Hi, I've got the next bench product for you. Small biology labs mix and incubate samples in 2 mL tubes, and today they carry them between a hot block, an ice bucket and a shaker. I want one heating and cooling thermoshaker that takes 24 closed tubes. The tubes are 10.8 mm across under a 13 mm rim and 40 mm long; screw-cap ones are 45 mm. The labs' methods are written for a 3 mm circle at 300 to 1,300 rpm, and the hottest step is 95 °C. A full load should go from 20 to 95 °C within 20 minutes, and it should hold 12 °C below a 25 °C room.

Benches are crowded, so keep it within 220 mm wide, 270 mm deep and 200 mm high with its cover on, and under 8.5 kg so that one person can move it. It must not wander at top speed. The tube holder has to come off without tools, for washing and for other tube sizes, with no more than 50 N at its edge. Tubes get spilled and cold metal drips: none of that may reach the electrics. People wipe it with soap or 70% ethanol. It runs on 100–240 V through an ordinary lead for a C14 inlet and has to pass IEC 61010, including a heater that sticks on.

We'll make about 2,000 a year, and I'd like parts and assembly under €450. We assemble, wire and test here, with some machining. Outside we can use the usual trade: sheet metal shops, moulders for plastic and rubber, foundries, extruders, turned-part and spring makers, printing services, gasket cutters, platers and board assemblers.

## Design

## What a 3 mm circle does to a hot rack

The labs' methods fix the circle, so the throw is 1.5 mm. I design for 1,500 rpm and 100 °C, so that 1,300 rpm and 95 °C don't sit at the limits. At 157 rad/s the acceleration is 157² × 0.0015 = 37 m/s².

The tubes stand in an aluminium core with 24 bores of 11 mm at 18 mm pitch. It weighs about 0.47 kg, and the plate that heats it 0.16 kg. Together they store 0.63 × 900 = 570 J/K, and 48 mL of water adds 200 J/K. Heating by 75 K in 20 minutes therefore takes 770 × 75 / 1,200 = 48 W, plus losses.

A film heater would do that but can't cool. Peltier modules do both by reversing the current, and two 12 V modules in series suit a 24 V supply that also feeds the motor and fan. At 5 A they draw 120 W, most of which ends in the plate when heating.

The modules need a heat sink, and the question is whether it shakes too. A fixed sink would save moving mass but needs a flexible heat path. Copper braid 30 mm long, carrying 50 W with a 10 K drop, needs 50 × 0.03 / (390 × 10) = 385 mm² of section, which is far too stiff to bend 25 times a second. So sink, modules, plate and block all ride on one carrier, and no heat path has to flex. I estimate 1.6 kg moving, which makes 1.6 × 37 = 59 N, say 60 N.

## Keeping the platform level and the machine still

The carrier could stand on spring-steel rods that bend with the orbit. A 2 mm rod held at both ends sees 3 × 206,000 × 2 × 1.5 / L². At 90 mm length that is 229 MPa, about what I accept for endless cycles where a clamp frets the rod. But rods that long, standing on the chassis, put the carrier some 38 mm higher and the covered machine at 215 mm. I use cranks instead: an eccentric on the motor shaft drives the middle of the carrier, and three idler cranks of the same throw, on a 50 mm radius, carry it and stop it spinning.

All seven bearings are size 608: one at each end of an idler crank and one on the eccentric's pin. An idler can lean 0.3°, which over the 19 mm between its bearings takes up 0.1 mm of misfit. The fixed seats and the motor's register are bored in one set-up in a 10 mm steel plate, and the carrier's four seats likewise.

The moving mass sits about 45 mm above the carrier's bearings. Its moment lifts an idler by 2 × 60 × 45 / (3 × 50) = 36 N. Two springs, squeezed 14 mm at 4.6 N/mm, press down with 65 N each, or 43 N per idler, so the bearings don't rattle through their end play.

A laser-cut counterweight opposite the pin gives 65 N against the 60 N. It has to turn below the carrier, so a rocking couple remains: 60 × 117 − 65 × 63 gives 2.9 N m at bench level. On feet 156 × 188 mm apart this swings each foot's load by 12 N. With a sheet-steel base the machine would weigh about 5.2 kg, or 13 N a foot, and a foot would almost lift. A grey-iron chassis of about 2.6 kg brings it to 7.3 kg and 18 N a foot. Sand casting also gives ballast, posts and pads in one piece, which suits the cost aim better than a machined or welded base.

## Heat through a moving stack

The sink is 114 × 84 × 32 mm without its feet and has 21 fins. It is a sawn extrusion, skimmed under the modules; bonded fins would be denser but cost more. A 60 mm fan stays fixed to the bearing plate. Its duct ends 2.5 mm from the sink at mid-orbit and 1 mm at the closest. Air enters through the floor and low at the rear, and leaves at the rear. I estimate 0.35 K/W.

Four screws in insulating bushes clamp the plate over the modules. Silicone foam round them is squeezed from 6.35 to 4.5 mm and keeps dew out. A thermistor reads the plate. If the controller fails, a cut-out on the plate opens at 115 °C; if the fan fails, one on the sink opens at 80 °C; both lie in series with the modules. A plate cut-out for 150 °C would be easier to keep shut in normal heating, but there the water in closed tubes reaches almost 5 bar and can burst their caps. The 115 °C one opens within 5 K of its rating, so between 110 and 120 °C. The controller caps the plate's peak at 105 °C to stay below that, which slows the last few degrees. At 120 °C steam makes 2.0 bar and the warmed air 1.3, so the caps hold back 2.0 + 1.3 − 1.0 = 2.3 bar, against 1.3 bar at 100 °C. Whether they stand that must be tested with the heater stuck on, and also that the cut-out stays shut in normal heating at 5 A.

## A block that holds by itself and tilts off

Clamps would need a tool or a latch on the hot side. Four pot magnets pull the block down instead, 23 N each across a 0.2 mm gap. Loaded, it weighs about 0.67 kg and pushes sideways with 25 N. Magnets and weight make about 98 N, which at a friction of 0.3 holds 29 N; two pins back that up. Their straight lands are only 1.5 mm high, so the block tilts off: 98 × 44 / 101.5 = 42 N at the end of its jacket, where a hand can hold it.

The motor stops anywhere, so the plate may be 1.5 mm off centre when a block goes on. The deck's lip allows another 3 mm, and the pins' cones catch 4.7 mm. That saves a home sensor and a brake.

## Where spills and dew go

The block's skirt hangs 2 mm below the top of a raised lip round the deck opening, so spills run into the deck's shallow tray. What falls inside the lip, and dew that drips off the block, lands in a gutter round the plate, which falls by 1° to a spout. A hose leads it through the floor to the bench, away from boards and mains.

A foam collar keeps room air off the plate's sides, but it is open for 60 mm at the front, where the sensors and earth lead are fitted. Dew on that edge would miss the gutter and could reach the electrics. A strip of 3.2 mm foam therefore covers the opening. It is 72 mm long, so it laps the collar by 6 mm at each end, and it laps the foam below by 1.5 mm. Silicone fills its notches round the leads. Whether the foam's own face stays dry in a damp room is to be tested.

Jacket, skirt and gutter are glass-filled PPS, because they touch hot metal. The clear lid is polycarbonate, and it clears 45 mm tubes. The case is flame-retardant PC-ABS with 3 mm walls. At 2,000 a year injection moulds pay for themselves over a few years, while formed sheet would need bonded bosses and trimming on every unit. The holes square to the sloping panel are drilled in a jig, which is cheaper here than angled slides in the mould. Four silicone keys and an O-ring under the knob seal the panel.

Modules, bearings, magnets, cut-outs, supply, fused inlet, switch, motor, fan, display and encoder are bought.

## Building it from the floor up

Chassis, feet, supply, main board and inlet go into the lower shell first. The drive is built on its bearing plate with motor, cranks and fan, then screwed to the posts. The carrier drops onto the four pins and gets its springs. The thermal stack is clamped on the bench and bolted on. After wiring, the foam strip, gutter and hose go on, then the upper shell with its panel, and last the block.

## Check against the brief

- 24 tubes, 40 and 45 mm long: met. The 11 mm bores take 10.8 mm tubes, and the lid's ceiling is 49.5 − 48.2 = 1.3 mm above the 45 mm ones.
- 3 mm circle: met by the 1.5 mm throw. 300–1,300 rpm: to be tested.
- 95 °C, 20 minutes, and 12 °C below the room: to be tested.
- Size: met, at 200 mm wide, about 240 mm deep over knob and switch (without the plug), and 177 mm high with the lid, against 220 × 270 × 200 mm.
- Mass: met, 7.3 kg against 8.5 kg.
- Standing still: 12 N of swing against 18 N a foot on average; to be tested. The front feet carry less, as drive and supply stand behind the feet's middle, so their load has to be worked out first.
- Block off without tools: 42 N at the edge against 50 N, but only at the nominal 0.2 mm gap. Above 27 N a magnet it would be missed, and in contact they pull 40 N. So it isn't shown until the gap's tolerance in glueing is worked out. Straight up it takes 98 N.
- Washing the block: to be tested. Other tube sizes: only the 2 mL block is in the model yet.
- Spills, dew and wiping: to be tested, dew in a damp room first.
- 100–240 V and C14: met by the ratings of the bought supply and inlet. IEC 61010: not met until closed tubes are shown to keep their caps at 120 °C; the rest to be tested.
- €450: not costed; parts and assembly must be priced before release. The extruded sink, sand-cast base, single bearing size and missing home sensor serve it.

Weak spots I accept: friction holds the block with little to spare, and oily faces would leave the work to the pins. The idlers' preload is only a fifth above the lift. A hard push on a front corner of the block falls outside the three idlers and can lift the far one until its washers hold it. The plate's sensors sit behind foam and silicone, so they take longer to replace. The wells differ a little from the plate's reading, and the difference changes sign between heating and cooling, so the controller stores two corrections for each kind of block, one calibrated hot and one cold.

## Steam in the tubes

The test of the caps at 120 °C holds up the release. A lower cut-out would open in normal heating, so if caps burst, the lid has to hold back the hot drops. It lifts off at 11 N and would then need a lock, which the model doesn't have.

design.py (build123d, millimetres) builds the pieces and their assembly, and ends with product, the parts list, where each made piece names the folder of its shop programs. Its other words: bodies: what moves as one, the first standing still; joins: how the copies of a body hold; joints: a tree, each at 0 in the pose drawn; after: joints that move first; holds_by: the pair that keeps a setting, or hand, or load; loose: taken away before the rest moves; stops: copies that meet at the end of a range; loops: pins that close a linkage; springs: their two ends; order: each copy with the way it comes from, and how far; show: about six seconds of the product at work; tube: a soft hose that may be pinched shut; bends: pressed aside as the other moves; yearly: how many are made in a year; spec: the ratings, loads, sizes and flows of such a product; harnesses: wires and cables with their ends, holds and runs, cut to length. Part 1 of 2:

FILE: design.py
"""Heating and cooling thermoshaker for 24 tubes of 2 mL: 100 C, 1500 rpm on a 3 mm orbit."""

from functools import cache
from math import cos, radians, sin, tan

from build123d import *


CUT = Mode.SUBTRACT


def four(x, y):
    return [(i * x, j * y) for j in (-1, 1) for i in (-1, 1)]


def pairs(x, *ys):
    return [(i * x, y) for y in ys for i in (-1, 1)]


def moved(places, x, y):
    return [(p[0] + x, p[1] + y) for p in places]


# Case. The motor's axis is x = y = 0.
WIDTH, FRONT, REAR, FRONT_R, REAR_R = 200, -147, 88, 27, 22
DRAFT, TAPER = 1, 0.8
WALL = 3
BASE_Z, SEAM_Z, DECK_Z, SEAM_GAP = 6, 126.5, 132, 0.3
SEAM = [(-150, 62.5), (-139, 69.5), (-121, 78.5), (-106, 86), (-91, 94), (-78, 102.5), (-67, 112.5), (-56, SEAM_Z)]
NOSE_Z, NOSE_R, BROW_R, EDGE_R, CHIN_R = 60, 13, 22, 2.5, 5
TRAY, TRAY_Y, TRAY_R, TRAY_Z = (173, 159), -2, 20, 130
OPENING, OPENING_R, LIP_Z, LIP_LEAD = (118, 82), 9, 133.5, 1  # it leads the block to within reach of its pins
TOWERS, TOWER_Z = pairs(83, -56, 44), 117
FEET, FOOT_D, FOOT_BORE, FOOT_T = pairs(78, -121, 67), 28, 10, 3  # thin and wide, so that the case's sway lies above 2300 rpm
SHELL_SCREWS, GATE_AT = FEET + [(0, -60), (0, 20)], (0, -30)
DRAIN_AT, SPOUT_D, SPOUT_BORE, SPOUT_L = (-83, -28), 6.8, 4.4, 10  # spouts for a hose of 6 mm bore
VENT_Y, INLET_AT, ROCKER_AT = -99, (-62, 38), (-62, 80)
INLET, ROCKER = (27, 31), (13, 19)  # cut-outs for a fused IEC 60320 C14 inlet and a rocker switch
LABEL_Y, LABEL_SIDE, LABEL_R, LABEL_T = -78, 17.5, 0.8, 0.2

# Panel: x across, y up the slope, z out of its face.
SLOPE, BROW = 50, (0, -96, 127.5)
OVERLAY_TOP, OVERLAY_FOOT, OVERLAY_L, OVERLAY_R, FILM = 148, 142, 72, 3, 0.5
SCREEN, SCREEN_AT = (61, 32), (0, -27.5)
KEYS, KEY_D, KEY_H, KEY_TRAVEL = [(-48 + 21.3 * i, -60.5) for i in range(4)], 9.5, 1.2, 0.25
KNOB_AT, KNOB_D, KNOB_H, KNOB_Z, KNOB_TRAVEL = (50.5, -55), 22, 10.4, 1.4, 0.5
KEY_HOLE, KEY_WEB, KEY_SLEEVE, KEY_SQUEEZE = KEY_D + 0.6, (-4.3, -3.7), (11.8, 14.2), 0.5
KNOB_HOLE, KNOB_BORE, ENCODER_H, ENCODER_L = 7.6, 6.2, 6.5, 20
PANE, PANE_R, PANE_T = (73, 44), 2, 1
PCB, PANEL_BOARD, PANEL_BOARD_Y, PANEL_BOARD_Z = 1.6, (136, 68), -36, -11
PANEL_SCREWS, PILOT_D, PILOT_L = [*pairs(62, -18), (-62, -65), (-16, -65), (35, -65)], 2.4, 8.5

# Chassis and what stands on it
CHASSIS, CHASSIS_Y, CHASSIS_T, PAD_H, PAD_TAP, POST_H = (148, 212), -25, 8, 10, 7, 38
OUTRIGGER, OUTRIGGER_Y = (172, 24), (FEET[0][1] + 1, FEET[2][1])
BALLAST, BALLAST_AT, BALLAST_H = (44, 84), pairs(48, -21), 25
POSTS, POST_TAP, EARTH_AT, EARTH_H, EARTH_TAP = pairs(48, -46, 2), 13, (-62, -22), BALLAST_H + 2, 9
MOUNT_AT, MOUNT_H = (63, -22), 3.5
MAIN_BOARD, MAIN_SCREWS, STANDOFF = (132, 66), four(61, 24), 8
SUPPLY, SUPPLY_AT, SUPPLY_SCREWS = (101.6, 50.8, 25.4), (15, 53), four(47.6, 22.2)  # 4 x 2 inch supply, holes at 3.75 x 1.75 inch
PADS = moved(MAIN_SCREWS, 0, VENT_Y) + moved(SUPPLY_SCREWS, *SUPPLY_AT)
FAN, FAN_T, FAN_Y, FAN_Z, FAN_SCREWS = 60, 25, 58, 93, four(25, 25)
DUCT_WALL, DUCT_GAP, DUCT_LIP, FAN_THROAT, FUNNEL_ANGLE, FAN_SCREW_HOLE = 2, 2.5, 3.5, 57, 35, 5.2
DUCT_SCREW_X, DUCT_TAP = 28, 9.5

# Drive
THROW = 1.5
IDLERS = [(50 * cos(radians(a)), 50 * sin(radians(a))) for a in (30, 150, 270)]
# Bearing 608, clearance C3. With one at each end a crank can lean 0.3 degrees, which takes up 0.1 of misfit between throws, seats and warm carrier.
BEARING_BORE, BEARING_D, BEARING_W, SHOULDER_D, RELIEF_D = 8, 22, 7, 11, 18
JOURNAL, SEAT_D, WARM_SEAT_D = 7.99, 21.99, 21.98  # g6; M7 in steel; N6 in aluminium
RETAINERS = [(x - side * y, y + side * x) for x, y in IDLERS for side in (-14 / 50, 14 / 50)]  # their washers lap the outer rings
BED, BED_Y, BED_R, BED_T = (120, 116), -8, 20, 10
TONGUE, TONGUE_AT, TONGUE_R, BOND_AT = (48, 40), (14, -78), 4, (15, -76)
# Two springs put 43 N on each idler, against the 36 N with which the platform's moment lifts it at 1500 rpm.
SPRINGS, SPRING_D, SPRING_WIRE, SPRING_COILS, SPRING_FREE = pairs(76, 0), 15, 1.6, 6, 38
SPRING_SEAT, SPRING_SEAT_D, SPRING_HOLE, STUD_D, STUD_L, CAP_T, CAP_BORE, CAP_SPIGOT = 1.5, 17, 12.3, 6, 45, 1.5, 6.1, (10.2, 2)
BED_EARS, CARRIER_EARS = (168, 16), (174, 22)
BED_TIES, TIE_HOLE = [(0, -91), (28, -91)], 4
TIE_HOLES = moved(BED_TIES, -5, 0) + moved(BED_TIES, 5, 0)
MOTOR_SCREWS, MOTOR_SINK, SPIGOT_D, SHAFT_D, SHAFT_L, SHAFT_FLAT = four(15.5, 15.5), 4, 22, 6, 18, 2.5  # NEMA 17 face
WEB_D, WEB_H, JOURNAL_L, LEAD_IN, PIN_TAP, TOMMY_D = 15, 12, 6.8, 0.8, 8, 3
HUB_D, HUB_L, HUB_BORE, KEY_DRILL, PIN_FLOAT = 17.97, 18, 15, 4.1, 0.7
WEIGHT_R, WEIGHT_EYE, WEIGHT_T, WEIGHT_ANGLE, WEIGHT_BORE = 38, 15, 10, 150, 18
CARRIER, CARRIER_Y, CARRIER_H, CARRIER_WEB, TIES = (136, 108), -12, 9, 3, [(-24, -58), (24, -58), (57, -58)]

# Thermal stack
SINK_W, SINK_L, SINK_H, SINK_BASE, SINK_WALL, SINK_FOOT = 114, 84, 32, 7, 2.5, (10, 4)
FIN_PITCH, FIN_ROOT, FIN_TIP, FIN_GAP, SINK_SCREWS = 4.5, 1.6, 1.3, 1, four(62, 35)
GUARD_AT = (-52.4, -3)
PELTIER, PELTIER_T, PELTIER_X, LEADS, LEAD_Y = 40, 4, 22.5, pairs(17, 1.1), 34.5
CLAMPS, BUSH_HOLE, PLATE_TAP = four(PELTIER_X, 25), 5, 7.5
PLATE, PLATE_R, PLATE_H, PEDESTAL, PEDESTAL_R, PEDESTAL_H, PEDESTAL_GAP = (90, 60), 3, 12, (85, 40), 1, 0.5, 5
PLATE_TOP, PLATE_TOP_R, REBATE_H, SEAL_GAP = (88, 58), 2, 3, 0.4  # the frame is bedded in silicone in the rebate
MAGNETS, MAGNET_D, MAGNET_T = four(36, 18), 13, 4.5  # pot magnets, 23 N each across the 0.2 gap: friction alone holds the block at 1500 rpm
PINS, PIN_D, PIN_BORE, PIN_IN = [(-36, 0), (18, 0)], 9.95, 10, 5
PIN_LAND, PIN_H, PIN_TIP = 1.5, 6.5, 1.6  # a short land under a cone, so that the block finds its seat and tilts off it
PROBE_X, PROBE_Z, PROBE_D, PROBE_L, BOND_X = 10, 5.5, 3, 20, 30
FRAME, FRAME_R, FRAME_H, FRAME_BOSS = (116, 80), 5.5, 15, 7.8
FRAME_SCREWS = four(FRAME[0] / 2 - FRAME_R, FRAME[1] / 2 - FRAME_R)
GUTTER, GUTTER_R, GUTTER_Z, GUTTER_H, GUTTER_FALL = (135, 95), 10, 9.6, 16, 1  # it reaches under the deck all round the orbit
SUMP, SUMP_AT, SPOUT_AT = (24, 18), (-72, DRAIN_AT[1]), (-77, DRAIN_AT[1])
FOAM, FOAM_R, FOAM_T, FOAM_WINDOW, FOAM_HOLE = (96.4, 66.4), 6.2, 6.35, 40.4, 4.6  # 1/4 inch sheet, squeezed to 4.5
LEAD_NOTCH, COLLAR_ENDS = (5, 5), (-25, 35)
STRIP, STRIP_AT, STRIP_T = (72, 7.8), (5, -0.75), 3.2  # 1/8 inch sheet, seen from the front
STRIP_NOTCHES = [((8, 5), (-20, -2.5)), ((22, 7), (16, -1.9))]  # for the cut-out's leads; for those of the probe and the earth screw
HALL_X, HALL_PITCH, HALL_BOARD, HALL_BOARD_X = 51.5, 9, (28, 48), 62.5
HALL_SCREWS = [(52.5, -20), (52.5, 20)]

# Block
PITCH = 18
WELLS = [((i - 2.5) * PITCH, (j - 1.5) * PITCH) for j in range(4) for i in range(6)]
WELL_D, WELL_DEPTH, WELL_R, WELL_LEAD = 11, 30.8, 5, 0.5
BLOCK_H, SKIN = 34, 2
CORE, CORE_R, CORE_H, FLANGE, FLANGE_R, FLANGE_H = (106.4, 70.4), 4, BLOCK_H - SKIN, (112, 76), 6, 4
BLOCK_SCREWS, BOSS_L, BOSS_BORE, SCREW_SEAT = four(PITCH, PITCH), 10, 7.5, 18
KEEPER_D, KEEPER_T, CODE_D, CODE_T = 15, 2, 6, 3
SOCKET_L, SOCKET_LEAD, SOCKET_SLOT = 7, 0.5, 1  # one socket is a slot, for a cold block on a hot plate
THERMOMETER, THERMOMETER_D, THERMOMETER_L = (50.5, -PITCH), 3, 20
SKIRT, SKIRT_R, SKIRT_Z = (139, 100), 12, (5.5, 10, 11.5)
JACKET, CROWN, LEDGE_Z, NOTCH_X = (115, 79), (111, 75), 26.5, 26
LID_H, BEAD_Z = 24.5, 2.8  # the lid clears screw-cap tubes, 45 long
NOTCH_W, NOTCH_DEPTH, NOTCH_Z, NOTCH_RAMP = 6, 0.7, (0.7, 3.9), 30
LID_WALL, LID_PLAY, LID_GRIP, BEAD = 1.5, 0.3, 0.2, 0.25
TUBE_D, TUBE_L, TUBE_TURN = 10.8, 40, -40

# Levels
CHASSIS_Z = BASE_Z + WALL
PAD_Z, EARTH_Z, BED_Z = CHASSIS_Z + PAD_H, CHASSIS_Z + EARTH_H, CHASSIS_Z + POST_H
CRANK_Z = BED_Z + BED_T
CARRIER_Z = CRANK_Z + WEB_H
WEIGHT_Z = CARRIER_Z - 1 - WEIGHT_T
SET_SCREW_Z = WEIGHT_Z + WEIGHT_T / 2
SINK_Z = CARRIER_Z + CARRIER_H
PELTIER_Z = SINK_Z + SINK_H
PLATE_Z = PELTIER_Z + PELTIER_T
BLOCK_Z = PLATE_Z + PLATE_H
PANEL = Location(BROW, (SLOPE, 0, 0))
KEY_FOOT_Z = PANEL_BOARD_Z - KEY_SQUEEZE
SPRING_Z, CAP_Z = SINK_Z - SPRING_SEAT, CRANK_Z + STUD_L - CAP_T
BACK = Location((0, REAR, SEAM_Z), (-90 - DRAFT, 0, 0))

# Holes for screws; the gap round glued discs, and how much deeper their pockets are, so that they can be set just under the face
TAP_DRILL, CLEAR, HEAD_BORE, GLUE, POCKET = {3: 2.5, 4: 3.3, 5: 4.2, 6: 5}, {3: 3.4, 4: 4.5, 6: 6.6}, 6.5, 0.1, 0.3


def slab(size, r, z0, z1, draft=0, at=(0, 0), mode=Mode.ADD):
    """A rounded rectangle from z0 to z1, which narrows by the draft."""
    with BuildSketch(Plane.XY.offset(z0)) as outline:
        with Locations(at):
            RectangleRounded(*size, r) if r else Rectangle(*size)
    return extrude(outline.sketch, z1 - z0, taper=draft, mode=mode)


def pegs(places, d, z0, z1, draft=0, mode=Mode.ADD, on=Location(), d1=None):
    """Round pegs from z0 to z1, which narrow by the draft, or to d1."""
    d1 = d - 2 * abs(z1 - z0) * tan(radians(draft)) if d1 is None else d1
    axis = Plane((0, 0, z0), z_dir=(0, 0, z1 - z0))
    peg = Solid.make_cylinder(d / 2, abs(z1 - z0), axis) if d1 == d else Solid.make_cone(d / 2, d1 / 2, abs(z1 - z0), axis)
    add([on * Pos(*p) * peg for p in places], mode=mode)


def holes(places, d, z0, z1, draft=0, on=Location(), d1=None):
    pegs(places, d, z0, z1, draft, CUT, on, d1)


def drilled(places, d, z0, z1, on=Location(), point=140):
    """Blind holes that end in the drill's point."""
    holes(places, d, z0, z1, on=on)
    holes(places, d, z1, z1 + d / 2 / tan(radians(point / 2)) * (1 if z1 > z0 else -1), on=on, d1=0)


def tapped(places, m, z0, z1, on=Location()):
    """Blind threads, drilled 0.4 diameters deeper."""
    drilled(places, TAP_DRILL[m], z0, z1 + 0.4 * m * (1 if z1 > z0 else -1), on)
    holes(places, m, z0, z1, on=on)


def grown(size, by):
    return size[0] + 2 * by, size[1] + 2 * by


def rim(part, end):
    """The outer edges of the top (-1) or bottom (0) face."""
    return part.faces().sort_by(Axis.Z)[end].outer_wire().edges()


def on_back(x, z):
    return BACK * Pos(x, SEAM_Z - z)


def half_width(y):
    return WIDTH / 2 - (REAR - y) * tan(radians(TAPER))


def plan(z, inset=0, front=None, front_r=FRONT_R):
    """The case's outline at a height: it narrows toward the front and toward the bench."""
    inset += (SEAM_Z - z) * tan(radians(DRAFT))
    y0, y1 = FRONT + inset if front is None else front, REAR - inset
    x0, x1 = half_width(y0) - inset, half_width(y1) - inset
    with BuildSketch(Plane.XY.offset(z)) as outline:
        Polygon((-x0, y0), (x0, y0), (x1, y1), (-x1, y1), align=None)
        fillet(outline.vertices().group_by(Axis.Y)[0], front_r - inset * (front is None))
        fillet([v for v in outline.vertices() if v.Y > y1 - 1], REAR_R - inset)
    return outline.sketch.face()


def panel_y(z, depth=0):
    return BROW[1] + (z - BROW[2]) / tan(radians(SLOPE)) + depth / sin(radians(SLOPE))


def case(z0, z1, inset0=0, inset1=0):
    return Solid.make_loft([plan(z0, inset0).outer_wire(), plan(z1, inset1).outer_wire()], ruled=True)


def hood(top, depth=0, inset0=0.2, inset1=0.2):
    """Deck and sloping panel, with the blends that run down its sides."""
    ends = (NOSE_Z, inset0, NOSE_R), (top, inset1, BROW_R)
    return Solid.make_loft([plan(z, inset, panel_y(z, depth), r - depth).outer_wire() for z, inset, r in ends], ruled=True)


def under_seam(lift=0):
    with BuildPart() as region:
        with BuildSketch(Plane.YZ):
            with BuildLine():
                Spline(*SEAM)
                Polyline(SEAM[-1], (200, SEAM_Z), (200, -60), (-250, -60), (-250, SEAM[0][1]), SEAM[0])
            make_face()
        extrude(amount=WIDTH, both=True)
    return Pos(0, 0, lift) * region.part


@cache
def upper_room():
    """The inside of the upper shell, which opens downward."""
    with BuildPart() as room:
        add(hood(DECK_Z - WALL, WALL, 2.2, 4.2))
        add(case(NOSE_Z - 5, DECK_Z, 1.7, 3.9), mode=Mode.INTERSECT)
        slab(grown(TRAY, 1), TRAY_R + 1, DECK_Z - WALL, TRAY_Z - WALL, 45, (0, TRAY_Y), CUT)
    return room.part


def overlay_outline(margin=0):
    top, foot, y = OVERLAY_TOP / 2 + margin, OVERLAY_FOOT / 2 + margin, -OVERLAY_L - margin
    with BuildSketch() as outline:
        Polygon((-top, margin), (-foot, y), (foot, y), (top, margin), align=None)
        fillet(outline.vertices(), OVERLAY_R + margin)
    return outline.sketch


def make_lower_shell():
    with BuildPart() as shell:
        add(case(FOOT_T, DECK_Z))
        fillet(rim(shell, 0), 1)
        add(case(FOOT_T, BASE_Z, WALL, WALL + 0.2), mode=CUT)  # the floor is recessed for the air inlet
        add(case(CHASSIS_Z, DECK_Z + 1, WALL, WALL), mode=CUT)
        add(under_seam(), mode=Mode.INTERSECT)
        pegs(TOWERS, 15, CHASSIS_Z, TOWER_Z, DRAFT)
        holes(TOWERS, 11.2, BASE_Z, TOWER_Z - WALL, DRAFT)
        holes(TOWERS, 4, TOWER_Z - WALL, TOWER_Z, DRAFT)
        pegs(FEET, FOOT_D + 1, BASE_Z, FOOT_T, 3)
        holes(FEET, FOOT_D - 4, CHASSIS_Z, BASE_Z, 3)
        pegs(FEET, FOOT_BORE + 5, BASE_Z, CHASSIS_Z, 3)
        holes(FEET, FOOT_BORE, FOOT_T, BASE_Z, 3)
        holes(SHELL_SCREWS, 4.6, BASE_Z, CHASSIS_Z, DRAFT)
        pegs([GATE_AT], 5, BASE_Z, FOOT_T, 3)  # the sprue is clipped off this pip
        pegs([DRAIN_AT], SPOUT_D, CHASSIS_Z, CHASSIS_Z + SPOUT_L, DRAFT)
        pegs([DRAIN_AT], SPOUT_D, BASE_Z, FOOT_T, DRAFT)
        holes([DRAIN_AT], SPOUT_BORE, FOOT_T, CHASSIS_Z + SPOUT_L, 0.5)
        with BuildSketch(Plane.XY.offset(BASE_Z)):  # air inlet
            with Locations((0, VENT_Y)), GridLocations(6.5, 0, 14, 1):
                SlotOverall(38, 3.5, rotation=90)
        extrude(amount=WALL, taper=DRAFT, mode=CUT)
        with BuildSketch(Plane(on_back(0, FAN_Z)).offset(1)):  # air outlet
            for x in (6.5 * i for i in range(-4, 5)):
                with Locations((x, 0)):
                    SlotOverall(2 * (29**2 - x**2) ** 0.5, 4.5, rotation=90)
        with BuildSketch(Plane(on_back(SUPPLY_AT[0], PAD_Z + 14)).offset(1)):  # air inlet at the supply
            with GridLocations(6.5, 0, 15, 1):
                SlotOverall(24, 3, rotation=90)
        for at, size in (INLET_AT, INLET), (ROCKER_AT, ROCKER):
            with BuildSketch(Plane(on_back(*at)).offset(1)):
                Rectangle(*grown(size, 0.25))
        extrude(amount=-WALL - 2, taper=2 * DRAFT, mode=CUT)
    return shell.part


def panel_wedge(size, r, at, z0, z1):
    """The two ends of a boss or window on the panel, whose upper side stands upright so that it leaves the mould."""
    reach, draft = (z1 - z0) * tan(radians(SLOPE + DRAFT)), (z1 - z0) * tan(radians(2 * DRAFT))
    for z, more, wider in (z0, 0, 0), (z1, reach, draft):
        with BuildSketch(Plane(PANEL).offset(z)) as section:
            with Locations((at[0], at[1] + more / 2)):
                RectangleRounded(*grown((size[0], size[1] + more), wider), r + wider)
        yield section.sketch


def upper_moulding():
    with BuildPart() as shell:
        add(hood(DECK_Z))
        fillet(rim(shell, -1), EDGE_R)
        add(case(NOSE_Z - 5, DECK_Z + 5), mode=Mode.INTERSECT)
        fillet([e for e in shell.edges() if NOSE_Z + 1 < e.bounding_box().min.Z < BROW[2] - 30], CHIN_R)
        add(under_seam(SEAM_GAP), mode=CUT)
        add(upper_room(), mode=CUT)
        slab(TRAY, TRAY_R, DECK_Z, TRAY_Z, 45, (0, TRAY_Y), CUT)
        slab(grown(OPENING, WALL), OPENING_R + WALL, TRAY_Z, LIP_Z, DRAFT)
        slab(grown(OPENING, 0.1), OPENING_R, TRAY_Z - WALL, LIP_Z, DRAFT, mode=CUT)
        chamfer(shell.faces().sort_by(Axis.Z)[-1].inner_wires()[0].edges(), LIP_LEAD)
        ceiling, inset = DECK_Z - WALL, WALL + 1.2
        for y in -30, 30:  # locating lips
            for place in pairs(half_width(y - 12) - inset, y):
                slab((1.8, 24), 0.5, ceiling, SEAM_Z - 3, DRAFT, place)
        slab((140, 1.8), 0.5, ceiling, SEAM_Z - 3, DRAFT, (0, REAR - inset))
        slab((120, 1.8), 0.5, 70, 64, DRAFT, (0, FRONT + WALL + 2.3))
        pegs(TOWERS, 8.4, ceiling, TOWER_Z, DRAFT)
        holes(TOWERS, 2.9, TOWER_Z, ceiling - 1, 0.5)
        extrude(PANEL * Pos(0, 0, -FILM) * overlay_outline(0.8), 2, dir=(0, 0.03, 1), mode=CUT)
        for x, y in PANEL_SCREWS:  # bosses, cored from under the overlay
            loft([*panel_wedge((5.8, 5.8), 2.5, (x, y), PANEL_BOARD_Z, -WALL + 0.5)])
            loft([*panel_wedge((2.4, 1.4), 0.5, (x, y + 3.3), -8, 0)], mode=CUT)
        loft([*panel_wedge(grown(SCREEN, 2), 1, SCREEN_AT, -WALL - 0.1, 0)], mode=CUT)
        loft([*panel_wedge(grown(PANE, 0.2), PANE_R, SCREEN_AT, -FILM - PANE_T, 0)], mode=CUT)
    return shell.part


def make_upper_shell():
    with BuildPart() as shell:
        add(upper_moulding())
        drilled(PANEL_SCREWS, PILOT_D, PANEL_BOARD_Z, PANEL_BOARD_Z + PILOT_L, PANEL, 118)
        holes(KEYS, KEY_HOLE, -WALL - 0.5, 0, on=PANEL)
        holes([KNOB_AT], KNOB_HOLE, -WALL - 0.5, 0, on=PANEL)
    return shell.part


def make_overlay():
    with BuildPart() as overlay:
        with BuildSketch():
            add(overlay_outline())
            with Locations(SCREEN_AT):
                RectangleRounded(*SCREEN, 2, mode=CUT)
        extrude(amount=FILM)
        holes(KEYS, KEY_HOLE, 0, FILM)
        holes([KNOB_AT], KNOB_HOLE, 0, FILM)
    return overlay.part


def make_window():
    with BuildPart() as window:
        slab(PANE, PANE_R, 0, PANE_T)
    return window.part


def make_label():
    with BuildPart() as label:
        with BuildSketch() as outline:
            Triangle(a=LABEL_SIDE, B=60, C=60, align=(Align.CENTER, Align.MIN))
            fillet(outline.vertices(), LABEL_R)
        extrude(amount=LABEL_T)
    return label.part


def make_key():
    """A cap on a thin web, in a sleeve that the board presses tight against the shell. The squeeze lies below the web, so the cap doesn't load the switch."""
    with BuildPart() as key:
        pegs([(0, 0)], KEY_SLEEVE[1], KEY_FOOT_Z, -WALL)
        holes([(0, 0)], KEY_SLEEVE[0], KEY_FOOT_Z, 0)
        pegs([(0, 0)], KEY_SLEEVE[1], *KEY_WEB)
        pegs([(0, 0)], KEY_D + 0.1, KEY_WEB[1], KEY_H, 0.5)
        fillet(rim(key, -1), 1)
        holes([(0, 0)], 3.42, KEY_WEB[0], -1)
    return key.part


def make_knob():
    floor = PANEL_BOARD_Z + ENCODER_L - KNOB_Z
    with BuildPart() as knob:
        pegs([(0, 0)], KNOB_D, 0, KNOB_H, 3)
        fillet(rim(knob, -1), 0.8)
        with BuildSketch(Plane.XY.offset(KNOB_H)):
            Circle(8.5)
            Circle(7.7, mode=CUT)
        extrude(amount=-0.5, mode=CUT)
        holes([(0, 0)], KNOB_D - 4, 0, KNOB_H - 2.2, 3)
        pegs([(0, 0)], 9.6, KNOB_H - 2.2, 0.5, DRAFT)
        with BuildSketch():  # for a 6 mm shaft with a 4.5 flat
            Circle(KNOB_BORE / 2)
            with Locations((0, KNOB_BORE / 2 + 0.5)):
                Rectangle(6, 4, mode=CUT)
        extrude(amount=floor, taper=0.5, mode=CUT)
        pegs([(0, 1.9), *pairs(2.4, -2.4)], 1, floor, 1, d1=0.9)  # crush ribs
    return knob.part


def make_foot():
    with BuildPart() as foot:
        pegs([(0, 0)], FOOT_D, 0, FOOT_T)
        holes([(0, 0)], FOOT_BORE, 0, FOOT_T)
    return foot.part


def chassis_casting(stock=0):
    with BuildPart() as casting:
        slab(grown(CHASSIS, stock * tan(radians(2))), 12, -stock, CHASSIS_T, 2, (0, CHASSIS_Y))
        for y in OUTRIGGER_Y:
            slab(grown(OUTRIGGER, stock * tan(radians(2))), 10, -stock, CHASSIS_T, 2, (0, y))
        for place in BALLAST_AT:
            slab(BALLAST, 6, CHASSIS_T, BALLAST_H, 2, place)
        pegs(POSTS, 20, BALLAST_H, POST_H + stock, 2)
        for z in CHASSIS_T, BALLAST_H:
            fillet([e for f in casting.faces().filter_by_position(Axis.Z, z - 0.1, z + 0.1) for w in f.inner_wires() for e in w.edges()], 3)
        slab((94, 42), 6, CHASSIS_T, -stock, 2, (0, VENT_Y), CUT)
        pegs(PADS, 9.6, CHASSIS_T, PAD_H + stock, 2)
        pegs([EARTH_AT], 12, BALLAST_H, EARTH_H + stock, 2)
    return casting.part


def make_chassis():
    with BuildPart() as chassis:
        add(chassis_casting())
        tapped(POSTS, 6, POST_H, POST_H - POST_TAP)
        tapped([EARTH_AT], 4, EARTH_H, EARTH_H - EARTH_TAP)
        holes(SHELL_SCREWS, 4, 0, CHASSIS_T)
        tapped(PADS, 3, PAD_H, PAD_H - PAD_TAP)
    return chassis.part


BED_BACK = Location((0, BED_Y + BED[1] / 2, BED_T / 2), (-90, 0, 0))


def make_bearing_plate():
    with BuildPart() as bed:
        slab(BED, BED_R, 0, BED_T, at=(0, BED_Y))
        slab(TONGUE, TONGUE_R, 0, BED_T, at=TONGUE_AT)
        slab(BED_EARS, TONGUE_R, 0, BED_T)
        holes(SPRINGS, 5, 0, BED_T)
        holes(TIE_HOLES, TIE_HOLE, 0, BED_T)
        holes(RETAINERS, 3, 0, BED_T)
        holes([(0, 0)], SPIGOT_D, 0, BED_T)
        holes(IDLERS, RELIEF_D, 0, BED_T)
        holes(IDLERS, SEAT_D, BED_T - BEARING_W, BED_T)
        holes(MOTOR_SCREWS, CLEAR[3], 0, BED_T)
        holes(MOTOR_SCREWS, HEAD_BORE, BED_T - MOTOR_SINK, BED_T)
        holes(POSTS, CLEAR[6], 0, BED_T)
        holes([BOND_AT], 4, 0, BED_T)
        tapped(pairs(DUCT_SCREW_X, 0), 4, 0, -DUCT_TAP, BED_BACK)
    return bed.part


def journal(at, z, way, shoulder=SHOULDER_D):
    """A shoulder for the inner ring, and the seat of a 608 bearing."""
    pegs([at], shoulder, z - way, z)
    pegs([at], JOURNAL, z, z + way * (JOURNAL_L - LEAD_IN))
    pegs([at], JOURNAL, z + way * (JOURNAL_L - LEAD_IN), z + way * JOURNAL_L, 45)


def make_crank():
    with BuildPart() as crank:
        pegs([(0, 0)], WEB_D, 1, WEB_H - 1)
        journal((0, 0), 0, -1)
        journal((0, THROW), WEB_H, 1)
        tapped([(0, 0)], 4, -JOURNAL_L, PIN_TAP - JOURNAL_L)
        tapped([(0, THROW)], 4, WEB_H + JOURNAL_L, WEB_H + JOURNAL_L - PIN_TAP)
        holes([(0, 0)], TOMMY_D, -WEB_D, WEB_D, on=Location((0, 0, WEB_H / 2), (0, 90, 0)))  # a bar holds it while its screws are turned
    return crank.part


def make_eccentric():
    """It stands on the end of the motor's shaft; its pin floats in the carrier's middle bearing. If that slips in its warm seat, the shoulder catches its inner ring."""
    foot = -HUB_L - 1
    with BuildPart() as hub:
        pegs([(0, 0)], HUB_D, foot, -1)
        chamfer(rim(hub, 0), LEAD_IN)
        journal((0, THROW), 0, 1, JOURNAL)
        pegs([(0, THROW)], SHOULDER_D, -1, -PIN_FLOAT)
        holes([(0, 0)], SHAFT_D - 0.2, foot, foot + HUB_BORE)
        holes([(0, 0)], SHAFT_D, foot, foot + HUB_BORE - 0.6)
        holes([(0, 0)], KEY_DRILL, 0, HUB_D, on=Location((0, 0, SET_SCREW_Z - CARRIER_Z), (-90, 0, 0)))
    return hub.part


WEIGHT_X, WEIGHT_Y = WEIGHT_R * sin(radians(WEIGHT_ANGLE / 2)), -WEIGHT_R * cos(radians(WEIGHT_ANGLE / 2))


def make_counterweight():
    """It slips over the hub. Its set screw passes through the hub's hole, which sets height and angle, and clamps both to the shaft's flat."""
    with BuildPart() as weight:
        with BuildSketch():
            with BuildLine():
                ThreePointArc((-WEIGHT_X, WEIGHT_Y), (0, -WEIGHT_R), (WEIGHT_X, WEIGHT_Y))
                Line((WEIGHT_X, WEIGHT_Y), (WEIGHT_EYE, 0))
                ThreePointArc((WEIGHT_EYE, 0), (0, WEIGHT_EYE), (-WEIGHT_EYE, 0))
                Line((-WEIGHT_EYE, 0), (-WEIGHT_X, WEIGHT_Y))
            make_face()
        extrude(amount=WEIGHT_T)
        holes([(0, 0)], WEIGHT_BORE, 0, WEIGHT_T)
        holes([(0, 0)], 4, 0, WEIGHT_EYE, on=Location((0, 0, WEIGHT_T / 2), (-90, 0, 0)))
    return weight.part


def carrier_casting():
    web = CARRIER_H - CARRIER_WEB
    with BuildPart() as casting:
        slab(CARRIER, 6, CARRIER_H, web, 3, (0, CARRIER_Y))
        slab(CARRIER_EARS, 10, CARRIER_H, web, 3)
        pegs(SPRINGS, SPRING_SEAT_D + 3, web, 1.5, 3)
        pegs([(0, 0), *IDLERS], BEARING_D + 7.5, web, 0, 3)
        pegs(SINK_SCREWS, 9.6, web, 0, 3)
        pegs(RETAINERS, 7.6, web, 0, 3)
        spokes = [((0, 0), p) for p in IDLERS + SINK_SCREWS[:2] + SPRINGS]
        for a, b in *spokes, *zip(IDLERS[1::-1], SINK_SCREWS), *zip(SPRINGS, RETAINERS[3::-3]), IDLERS[:2]:
            with BuildSketch(Plane.XY.offset(web)):
                SlotCenterPoint((Vector(a) + Vector(b)) / 2, b, 3)
            extrude(amount=-4, taper=3)
        holes([(0, 0), *IDLERS], BEARING_D - 1, 0, BEARING_W - 0.5, 3)
        holes([(0, 0), *IDLERS], RELIEF_D, BEARING_W - 0.5, CARRIER_H, 3)
        holes(SPRINGS, SPRING_HOLE, 0, CARRIER_H, 3)
        holes(SPRINGS, SPRING_SEAT_D, CARRIER_H, CARRIER_H - SPRING_SEAT, 6)
        holes(SINK_SCREWS, 3, 0, CARRIER_H, 1.5)
        holes(RETAINERS, 2.3, 0, CARRIER_H, 1.5)
        for at in moved(TIES, -4, 0) + moved(TIES, 4, 0):
            slab((2.5, 5), 1, web, CARRIER_H, 3, at, CUT)
    return casting.part


def make_carrier():
    with BuildPart() as carrier:
        add(carrier_casting())
        holes([(0, 0), *IDLERS], WARM_SEAT_D, 0, BEARING_W)
        holes(SINK_SCREWS, 4, 0, CARRIER_H)
        holes(RETAINERS, 3, 0, CARRIER_H)
    return carrier.part


def make_preload_spring():
    with BuildPart() as spring:
        pegs([(0, 0)], SPRING_D, 0, CAP_Z - SPRING_Z)
        holes([(0, 0)], SPRING_D - 2 * SPRING_WIRE, 0, CAP_Z - SPRING_Z)
    return spring.part


def make_spring_cap():
    d, h = CAP_SPIGOT
    with BuildPart() as cap:
        pegs([(0, 0)], SPRING_SEAT_D, 0, CAP_T)
        pegs([(0, 0)], d, -h, 0)
        holes([(0, 0)], CAP_BORE, -h, CAP_T)
    return cap.part


def sink_profile():
    """The extrusion's outline in x and z. The fins under the clamp screws are left out, and those over the crank screws are short."""
    root, (toe, sole), x = SINK_H - SINK_BASE, SINK_FOOT, SINK_W / 2
    fins = []
    for fin in (FIN_PITCH * i for i in range(-11, 12)):
        tip = sole if abs(abs(fin) - IDLERS[0][0]) < 5 else FIN_GAP
        if abs(fin) != PELTIER_X:
            fins += [(fin - FIN_ROOT / 2, root), (fin - FIN_TIP / 2, tip), (fin + FIN_TIP / 2, tip), (fin + FIN_ROOT / 2, root)]
    side = [(x - SINK_WALL, root), (x - SINK_WALL, 0), (x + toe, 0), (x + toe, sole), (x, sole), (x, SINK_H)]
    return fins + side + [(-u, v) for u, v in reversed(side)]


def make_heat_sink():
    with BuildPart() as sink:
        with BuildSketch(Plane.XZ):
            Polygon(*sink_profile(), align=None)
        extrude(amount=SINK_L / 2, both=True)
        holes(CLAMPS, BUSH_HOLE, SINK_H - SINK_BASE, SINK_H)
        holes([*FRAME_SCREWS, *HALL_SCREWS, GUARD_AT], 3, SINK_H - SINK_BASE, SINK_H)
        holes(SINK_SCREWS, CLEAR[4], 0, SINK_FOOT[1])
    return sink.part


def foam_windows():
    """A window that locates each module, with a notch at each solder joint."""
    h, (w, deep) = FOAM_WINDOW / 2, LEAD_NOTCH
    outline = [(h, h), (-h, h), (-h, -h - deep), (w - h, -h - deep), (w - h, -h), (h - w, -h), (h - w, -h - deep), (h, -h - deep)]
    return [moved(outline, *at) for at in pairs(PELTIER_X, 0)]


def make_foam():
    with BuildPart() as foam:
        with BuildSketch():
            RectangleRounded(*FOAM, FOAM_R)
            for window in foam_windows():
                Polygon(*window, align=None, mode=CUT)
        extrude(amount=FOAM_T)
        holes(CLAMPS, FOAM_HOLE, 0, FOAM_T)
    return foam.part


def make_foam_collar():
    """Keeps room air off the plate's sides; the foam strip covers its opening at the cut-out, the probe and the earth screw."""
    left, right = COLLAR_ENDS
    with BuildPart() as collar:
        slab(FOAM, FOAM_R, 0, FOAM_T)
        slab(PLATE, PLATE_R, 0, FOAM_T, mode=CUT)
        slab((right - left, 10), 0, 0, FOAM_T, at=((left + right) / 2, -PLATE[1] / 2), mode=CUT)
    return collar.part


def make_foam_strip():
    """Closes the collar's front. Its notches slip over the leads and are filled with silicone."""
    with BuildPart() as strip:
        slab(STRIP, 0, 0, STRIP_T, at=STRIP_AT)
        for size, place in STRIP_NOTCHES:
            slab(size, 0, 0, STRIP_T, at=place, mode=CUT)
    return strip.part


PLATE_FRONT = Location((0, -PLATE[1] / 2, PROBE_Z), (90, 0, 0))


def make_thermal_plate():
    with BuildPart() as plate:
        slab(PLATE, PLATE_R, PEDESTAL_H, PLATE_H - REBATE_H)
        slab(PLATE_TOP, PLATE_TOP_R, PLATE_H - REBATE_H, PLATE_H)
        slab(PEDESTAL, PEDESTAL_R, 0, PEDESTAL_H)
        slab((PEDESTAL_GAP, PLATE[1]), 0, 0, PEDESTAL_H, mode=CUT)
        holes(MAGNETS, MAGNET_D + GLUE, PLATE_H - MAGNET_T - POCKET, PLATE_H)
        holes(PINS, PIN_BORE, PLATE_H - PIN_IN, PLATE_H)
        tapped(CLAMPS, 3, PEDESTAL_H, PEDESTAL_H + PLATE_TAP)
        tapped([(0, 0), (BOND_X, 0)], 3, 0, -PLATE_TAP, PLATE_FRONT)
        drilled([(PROBE_X, 0)], PROBE_D + GLUE, 0, -PROBE_L, PLATE_FRONT)
    return plate.part


def make_locating_pin():
    with BuildPart() as pin:
        pegs([(0, 0)], PIN_D, -PIN_IN, PIN_LAND)
        pegs([(0, 0)], PIN_D, PIN_LAND, PIN_H, d1=PIN_TIP)
    return pin.part


def gutter_form(inset):
    """What lies above the frame's underside, less the inset: a pan that falls toward the sump, round an island."""
    with BuildPart() as form:
        slab(grown(GUTTER, -inset), GUTTER_R - inset, GUTTER_H, 0, DRAFT)
        slab(grown(SUMP, -inset), 5 - inset, GUTTER_H, 0, DRAFT, SUMP_AT)
        split(bisect_by=Plane(Location((0, 0, GUTTER_Z + inset), (0, -GUTTER_FALL, 0))))
        slab(grown(FRAME, inset - SKIN), FRAME_R + inset - SKIN, GUTTER_Z - 2, FRAME_H + inset - SKIN, DRAFT, mode=CUT)
    return form.part


def make_plate_frame():
    with BuildPart() as frame:
        add(gutter_form(0))
        pegs([SPOUT_AT], SPOUT_D, GUTTER_Z, GUTTER_Z - SPOUT_L, DRAFT)
        add(gutter_form(SKIN), mode=CUT)
        holes([SPOUT_AT], SPOUT_BORE, GUTTER_Z + SKIN, GUTTER_Z - SPOUT_L, 0.5)
        slab(grown(PLATE_TOP, SEAL_GAP), PLATE_TOP_R + SEAL_GAP, FRAME_H - SKIN, FRAME_H, DRAFT, mode=CUT)
        pegs(FRAME_SCREWS, FRAME_BOSS, FRAME_H - SKIN, 0, DRAFT)
        holes(FRAME_SCREWS, CLEAR[3] + 0.2, FRAME_H, 0, 0.5)
        holes(FRAME_SCREWS, 6.72, FRAME_H, FRAME_H - 2, 45)  # ISO 10642 M3
    return frame.part


DUCT_L = FAN_Y - SINK_L / 2 - DUCT_GAP


def make_fan_duct():
    """Leads from the whole width of the fins to the fan: y is up and z runs from the fan's face toward the sink."""
    t, mouth, middle = DUCT_WALL, (SINK_W - 2 * SINK_WALL, SINK_H + 2), SINK_Z + SINK_H / 2 - FAN_Z
    screws, foot, top = pairs(DUCT_SCREW_X, BED_Z + BED_T / 2 - FAN_Z), BED_Z - FAN_Z, FAN / 2 + 1
    with BuildPart() as duct:
        slab(grown(mouth, t + 0.3), 1 + t, 0, DUCT_L + DUCT_LIP, DRAFT, (0, middle))
        slab((2 * SINK_W, mouth[1] + 10), 0, DUCT_L + DUCT_LIP, DUCT_L, DRAFT, (0, middle - 4.9), CUT)  # a lip stays, and laps the sink's top
        slab((FAN + 7, top - foot), 3, 0, t, DRAFT, (0, (top + foot) / 2))
        pegs([(0, 0)], FAN_THROAT + t, t, DUCT_L, FUNNEL_ANGLE)
        for x, y in screws:
            reach = middle - mouth[1] / 2 - t / 2 - y
            slab((t, reach), 0, t, 7, DRAFT, (x * 1.12, y + reach / 2))
        pegs(screws, 9, t, FAN_Y - BED_BACK.position.Y, DRAFT)
        slab(mouth, 1, DUCT_L, t, DRAFT, (0, middle), CUT)
        holes([(0, 0)], FAN_THROAT, 0, DUCT_L - t, FUNNEL_ANGLE)
        holes(screws, CLEAR[4] + 0.2, DUCT_L, 0, 0.5)
        holes(FAN_SCREWS, FAN_SCREW_HOLE, t, 0, DRAFT)
    return duct.part


def make_block_core():
    with BuildPart() as well:
        pegs([(0, 0)], WELL_D, BLOCK_H - WELL_DEPTH, CORE_H)
        fillet(rim(well, 0), WELL_R)
        pegs([(0, 0)], WELL_D + 2 * WELL_LEAD, CORE_H, CORE_H - WELL_LEAD, 45)
    with BuildPart() as core:
        slab(FLANGE, FLANGE_R, 0, FLANGE_H)
        slab(CORE, CORE_R, FLANGE_H, CORE_H)
        with Locations(*WELLS):
            add(well.part, mode=CUT)
        holes(BLOCK_SCREWS, BOSS_BORE, CORE_H - BOSS_L, CORE_H)
        holes(BLOCK_SCREWS, CLEAR[3], 0, CORE_H)
        holes(BLOCK_SCREWS, HEAD_BORE, 0, SCREW_SEAT)
        drilled([THERMOMETER], THERMOMETER_D, CORE_H, CORE_H - THERMOMETER_L)
        holes(MAGNETS, KEEPER_D + GLUE, 0, KEEPER_T + POCKET)
        for d, depth, taper in (PIN_BORE, SOCKET_L, 0), (PIN_BORE + 2 * SOCKET_LEAD, 2 * SOCKET_LEAD, 45):
            with BuildSketch(), Locations(PINS[0]):
                SlotCenterToCenter(SOCKET_SLOT, d)
            extrude(amount=depth, taper=taper, mode=CUT)
            holes(PINS[1:], d, 0, depth, taper)
        holes([(HALL_X, 0)], CODE_D + GLUE, 0, CODE_T + POCKET)
    return core.part


def make_keeper():
    with BuildPart() as keeper:
        pegs([(0, 0)], KEEPER_D, 0, KEEPER_T)
    return keeper.part


def skirt_form(inset):
    low, edge, top = SKIRT_Z
    with BuildPart() as form:
        with BuildSketch(Plane.XY.offset(low - inset)):
            RectangleRounded(*grown(SKIRT, -inset), SKIRT_R - inset)
        with BuildSketch(Plane.XY.offset(edge - inset)):
            RectangleRounded(*grown(SKIRT, -inset - 0.15), SKIRT_R - inset - 0.15)
        with BuildSketch(Plane.XY.offset(top - inset)):
            RectangleRounded(*grown(JACKET, 0.5), 6.5)
        loft(ruled=True)
        if not inset:
            fillet(form.edges().filter_by_position(Axis.Z, edge - 0.01, edge + 0.01), 1.2)
    return form.part


def make_skirt():
    with BuildPart() as skirt:
        add(skirt_form(0))
        add(skirt_form(SKIN), mode=CUT)
        slab(grown(CORE, 2.4), CORE_R + 2.4, SKIRT_Z[2] - 1, FLANGE_H, DRAFT)
        slab(grown(CORE, 0.4), CORE_R + 0.4, FLANGE_H, SKIRT_Z[2], DRAFT, mode=CUT)
    return skirt.part


def make_jacket():
    with BuildPart() as jacket:
        slab(JACKET, 6.5, SKIRT_Z[2], LEDGE_Z, 0.6)
        slab(CROWN, 5.5, LEDGE_Z, BLOCK_H, 0.6)
        fillet(rim(jacket, -1), 1.2)
        slab(grown(JACKET, -SKIN), 4.5, SKIRT_Z[2], LEDGE_Z - SKIN, 0.6, mode=CUT)
        slab(grown(CORE, 0.3), CORE_R, LEDGE_Z - SKIN, CORE_H, 0.6, mode=CUT)
        holes(WELLS, WELL_D + 3 * WELL_LEAD, BLOCK_H, CORE_H, d1=WELL_D + 2 * WELL_LEAD)
        holes([THERMOMETER], THERMOMETER_D + 0.4, BLOCK_H, CORE_H, 2)
        pegs(BLOCK_SCREWS, 7, CORE_H, CORE_H - BOSS_L, DRAFT)
        holes(BLOCK_SCREWS, 2.5, CORE_H - BOSS_L, CORE_H, 0.5)
        (low, high), y, ramp = NOTCH_Z, CROWN[1] / 2, NOTCH_DEPTH / tan(radians(NOTCH_RAMP))
        with BuildSketch(*[Plane.YZ.offset(x).shift_origin((x, 0, LEDGE_Z)) for x in (-NOTCH_X, NOTCH_X)]):
            Polygon((y, low), (y, high), (y - NOTCH_DEPTH, high - ramp), (y - NOTCH_DEPTH, low), align=None)
            mirror(about=Plane.YZ)
        extrude(amount=NOTCH_W / 2, both=True, mode=CUT)
    return jacket.part


def make_lid():
    inside = grown(CROWN, LID_PLAY)
    with BuildPart() as lid:
        slab(grown(inside, LID_WALL), 6.5, 0, LID_H, 0.6)
        fillet(rim(lid, -1), 2)
        slab(inside, 5.3, 0, LID_H - LID_WALL, 0.6, mode=CUT)
        for at in four(NOTCH_X, CROWN[1] / 2 - LID_GRIP + 0.4):  # ribs that press on the crown, each with a bead
            slab((5.5, 1.2), 0, LID_H - LID_WALL, 0, 0.6, at)
        with Locations(*[(x, y, BEAD_Z) for x, y in four(NOTCH_X, CROWN[1] / 2 - LID_GRIP - BEAD + 0.7)]):
            Cylinder(0.7, 4.5, rotation=(0, 90, 0))
    return lid.part


def board(size, screws, at=(0, 0)):
    with BuildPart() as bare:
        slab(size, 2, 0, PCB, at=at)
        holes(screws, 3.2, 0, PCB)
    return bare.part


def make_main_board():
    return board(MAIN_BOARD, MAIN_SCREWS)


def make_panel_board():
    with BuildPart() as bare:
        add(board(PANEL_BOARD, PANEL_SCREWS, (0, PANEL_BOARD_Y)))
        for y in -5.6, 5.6:  # for the encoder's lugs
            slab((2.8, 1.5), 0.7, 0, PCB, at=(KNOB_AT[0], KNOB_AT[1] + y), mode=CUT)
    return bare.part


def make_sensor_board():
    return board(HALL_BOARD, HALL_SCREWS, (HALL_BOARD_X, 0))


# Bought parts


def make_tube():
    """2 mL tube with its cap shut; the origin is its tip."""
    with BuildPart() as tube:
        pegs([(0, 0)], TUBE_D, 0, TUBE_L)
        fillet(rim(tube, 0), 5.2)
        pegs([(0, 0)], 13, TUBE_L - 1.2, TUBE_L)
        with BuildSketch(Plane.XY.offset(TUBE_L)) as cap:
            Polygon((-6.6, -4), (-3, -6.7), (4, -6.7), (9.6, 0), (4, 6.7), (-3, 6.7), (-6.6, 4), align=None)
            fillet(cap.vertices(), 4)
        extrude(amount=1.1)
        with Locations((-7.6, 0, TUBE_L)):
            Box(4, 3.6, 2)
        holes([(0, 0)], 7.5, TUBE_L + 0.8, TUBE_L + 1.1)
        holes([(0, 0)], TUBE_D - 1.8, TUBE_D / 2, TUBE_L - 0.5)
        with Locations((0, 0, TUBE_D / 2)):
            Sphere(TUBE_D / 2 - 0.9, mode=CUT)
    return tube.part


def ring(bore, d, h):
    with BuildPart() as part:
        pegs([(0, 0)], d, 0, h)
        if bore:
            holes([(0, 0)], bore, 0, h)
    return part.part


def screw(d, length, head_d, head_h):
    with BuildPart() as part:
        pegs([(0, 0)], head_d, 0, head_h)
        pegs([(0, 0)], d, -length, 0)
    return part.part


def make_set_screw():
    with BuildPart() as part:
        pegs([(0, 0)], 4, -12, 0)
    return part.part


def make_frame_screw():
    with BuildPart() as part:
        pegs([(0, 0)], 6.72, 0, -2, 45)
        pegs([(0, 0)], 3, -20, 0)
    return part.part


def make_spring_screw():
    with BuildPart() as part:
        add(screw(STUD_D - 0.02, STUD_L, 10, 4.5))
        pegs([(0, 0)], 5, -STUD_L, -STUD_L - 9.5)
    return part.part


def make_standoff():
    with BuildPart() as standoff:
        with BuildSketch():
            RegularPolygon(2.75, 6, major_radius=False, rotation=30)
        extrude(amount=STANDOFF)
        pegs([(0, 0)], 3, -6, 0)
        holes([(0, 0)], 3, 2, STANDOFF)
    return standoff.part


def make_bush():
    with BuildPart() as bush:
        pegs([(0, 0)], 7, -1.5, 0)
        pegs([(0, 0)], 4.9, 0, 6)
        holes([(0, 0)], 3.1, -1.5, 6)
    return bush.part


MOTOR_SOCKET = (0, -25, -19)


def make_motor():
    with BuildPart() as motor:
        slab((42, 42), 5, -26, 0)
        pegs([(0, 0)], SPIGOT_D - 0.04, 0, 2)
        holes([(0, 0)], SHAFT_D + 0.06, -20, 2)
        holes(MOTOR_SCREWS, 3, -5.5, 0)
        with Locations(MOTOR_SOCKET):
            Box(16, 4, 7, align=(Align.CENTER, Align.MIN, Align.CENTER))
    return motor.part


def make_motor_shaft():
    with BuildPart() as shaft:
        pegs([(0, 0)], SHAFT_D - 0.01, -20, SHAFT_L)
        chamfer(rim(shaft, -1), 0.8)
        slab((SHAFT_D, 2), 0, 6, SHAFT_L, at=(0, SHAFT_FLAT + 1), mode=CUT)
    return shaft.part


def make_peltier():
    with BuildPart() as module:
        slab((PELTIER, PELTIER), 0, 0, PELTIER_T)
        pegs(LEADS, 1.9, PELTIER / 2, LEAD_Y, on=Rot(90, 0, 0))
    return module.part


def make_cut_out():
    with BuildPart() as cut_out:
        slab((19, 6.5), 1, 0, 4, at=(-14, 0))
        slab((12, 6.5), 3, 0, 1, at=(-2.75, 0))
        holes([(0, 0)], 3.2, 0, 1)
    return cut_out.part


def make_fan():
    """It draws through the fins and blows out at the rear."""
    with BuildPart() as fan:
        slab((FAN, FAN), 4, 0, FAN_T)
        holes([(0, 0)], FAN - 3, 0, FAN_T)
        holes(FAN_SCREWS, 4, 0, FAN_T)
        pegs([(0, 0)], 25, 2, FAN_T)
        with Locations((0, 0, FAN_T - 1)), PolarLocations(0, 2):
            Box(FAN - 2, 2.5, 2)
        with Locations((0, 0, FAN_T / 2)), PolarLocations(19, 7):
            Box(15, 16, 1, rotation=(45, 0, 0))
    return fan.part


AC_SOCKET, DC_SOCKET = (-SUPPLY[0] / 2 - 2, 0, 13), (36, 8, SUPPLY[2] + 2)


def make_supply():
    with BuildPart() as supply:
        slab(SUPPLY[:2], 1, 0, SUPPLY[2])
        for at in SUPPLY_SCREWS:
            slab((9, 9), 0, 1.5, SUPPLY[2], at=at, mode=CUT)
        holes(SUPPLY_SCREWS, 3.4, 0, 1.5)
        for x in range(-35, 22, 7):
            slab((3, 34), 1, SUPPLY[2] - 1, SUPPLY[2], at=(x, 0), mode=CUT)
        slab((2, 22), 0, AC_SOCKET[2] - 5, AC_SOCKET[2] + 5, at=(AC_SOCKET[0] + 1, AC_SOCKET[1]))
        slab((10, 10), 0, SUPPLY[2], DC_SOCKET[2], at=DC_SOCKET[:2])
    return supply.part


def snap_in(size, depth, tabs):
    """The body of a panel unit, with its bezel, two barbs and 4.8 mm tabs."""
    slab(size, 0.5, -depth, 0)
    slab(grown(size, 1.5), 1, 0, 2)
    for y in -size[1] / 2, size[1] / 2:
        slab((6, 1.4), 0, -WALL - 0.05, -WALL - 3, 10, (0, y))
    for at in tabs:
        slab((0.8, 4.8), 0, -depth - 7, -depth, at=at)


INLET_TABS, INLET_DEPTH = [(-7, 4), (7, 4), (0, -8)], 20
ROCKER_TABS, ROCKER_DEPTH = four(3.5, 5), 12


def make_inlet():
    """IEC 60320 C14, with a drawer for the 5 x 20 fuse."""
    with BuildPart() as inlet:
        snap_in(INLET, INLET_DEPTH, INLET_TABS)
        with BuildSketch(Plane.XY.offset(2)):
            Polygon((-12, 3.5), (-12, -8), (-7, -13), (7, -13), (12, -8), (12, 3.5), align=None)
        extrude(amount=-17, mode=CUT)
        for at, tip in ((-7, -2.5), -3), ((7, -2.5), -3), ((0, -6.5), 0):
            slab((2, 4), 0, -15, tip, at=at)
        slab((23, 8), 1, 2, 2.8, at=(0, 10.5))
    return inlet.part


def make_switch():
    with BuildPart() as switch:
        snap_in(ROCKER, ROCKER_DEPTH, ROCKER_TABS)
        slab((10.4, 16.4), 0, -5, 2, mode=CUT)
        pegs([(0, 0)], 2, -6, 6, on=Rot(0, 90, 0))
    return switch.part


def make_rocker():
    with BuildPart() as rocker:
        with BuildSketch(Plane.YZ):
            Polygon((-7.3, -1), (0, -2.5), (7.3, -1), (6.5, 5), (0, 3.6), (-6.5, 5), align=None)
            Circle(1.05, mode=CUT)
        extrude(amount=5, both=True)
    return rocker.part

def make_tie_mount():
    with BuildPart() as mount:
        slab((12.5, 12.5), 1, 0, 1)
        slab((4, 8), 0, 1, MOUNT_H)
        slab((4, 4), 0, 1, MOUNT_H - 1, mode=CUT)
    return mount.part


def make_display():
    with BuildPart() as display:
        slab(grown(SCREEN, 4.5), 1, 0, 7.5)
        slab(grown(SCREEN, 1.5), 1, 7.5, -PANEL_BOARD_Z - FILM - PANE_T - 0.4)
    return display.part


def push_body(side, h, bore, travel):
    """The housing of a key switch or encoder: the stem's collar moves in a closed room."""
    slab((side, side), 0.3, 0, h)
    holes([(0, 0)], bore + 1.2, 1.5 - travel, 2.5)


def make_key_switch():
    with BuildPart() as body:
        push_body(6, 3.5, 3.5, KEY_TRAVEL)
        holes([(0, 0)], 3.6, 2, 3.5)
    return body.part


def make_key_stem():
    with BuildPart() as stem:
        pegs([(0, 0)], 4.5, 1.5, 2.5)
        pegs([(0, 0)], 3.5, 2.5, -PANEL_BOARD_Z - 1)
    return stem.part


def make_encoder():
    with BuildPart() as body:
        push_body(12, ENCODER_H, 6, KNOB_TRAVEL)
        pegs([(0, 0)], 7, ENCODER_H, 11.5)
        holes([(0, 0)], 6.06, 2, 11.5)
    return body.part


def make_encoder_shaft():
    with BuildPart() as shaft:
        pegs([(0, 0)], 7, 1.5, 2.5)
        pegs([(0, 0)], 6, 2.5, ENCODER_L)
        slab((6, 2), 0, ENCODER_L - 8, ENCODER_L, at=(0, 2.5), mode=CUT)
    return shaft.part


def at(places, z, part, on=Location(), flip=False):
    return [on * Pos(*p, z) * Rot(180 * flip, 0, 0) * part for p in places]


ORBIT = Pos(0, THROW)
BLOCK = ORBIT * Pos(0, 0, BLOCK_Z)
FAN_FACE = Location((0, FAN_Y, FAN_Z), (-90, 0, 0))
PLATE_FACE = ORBIT * Pos(0, 0, PLATE_Z) * PLATE_FRONT
GUARD = ORBIT * Pos(*GUARD_AT, PELTIER_Z) * Rot(0, 0, 90)
LEFT_WALL = Pos(WALL - WIDTH / 2, REAR, SEAM_Z) * Rot(0, 0, TAPER) * Rot(0, 90 - DRAFT, 0)
MOUNTS = [Pos(*MOUNT_AT, CHASSIS_Z + BALLAST_H), on_back(-42, 72) * Pos(0, 0, -WALL) * Rot(180, 0, 0), LEFT_WALL * Pos(66, -190)]
EARTH_STUDS, LUG_T = [(*EARTH_AT, EARTH_Z), (*BOND_AT, CRANK_Z)], 0.8
ROCKER_TILT = 12
SEATS = [Pos(*p, CRANK_Z - BEARING_W) for p in IDLERS] + [ORBIT * Pos(*p, CARRIER_Z) for p in IDLERS + [(0, 0)]]
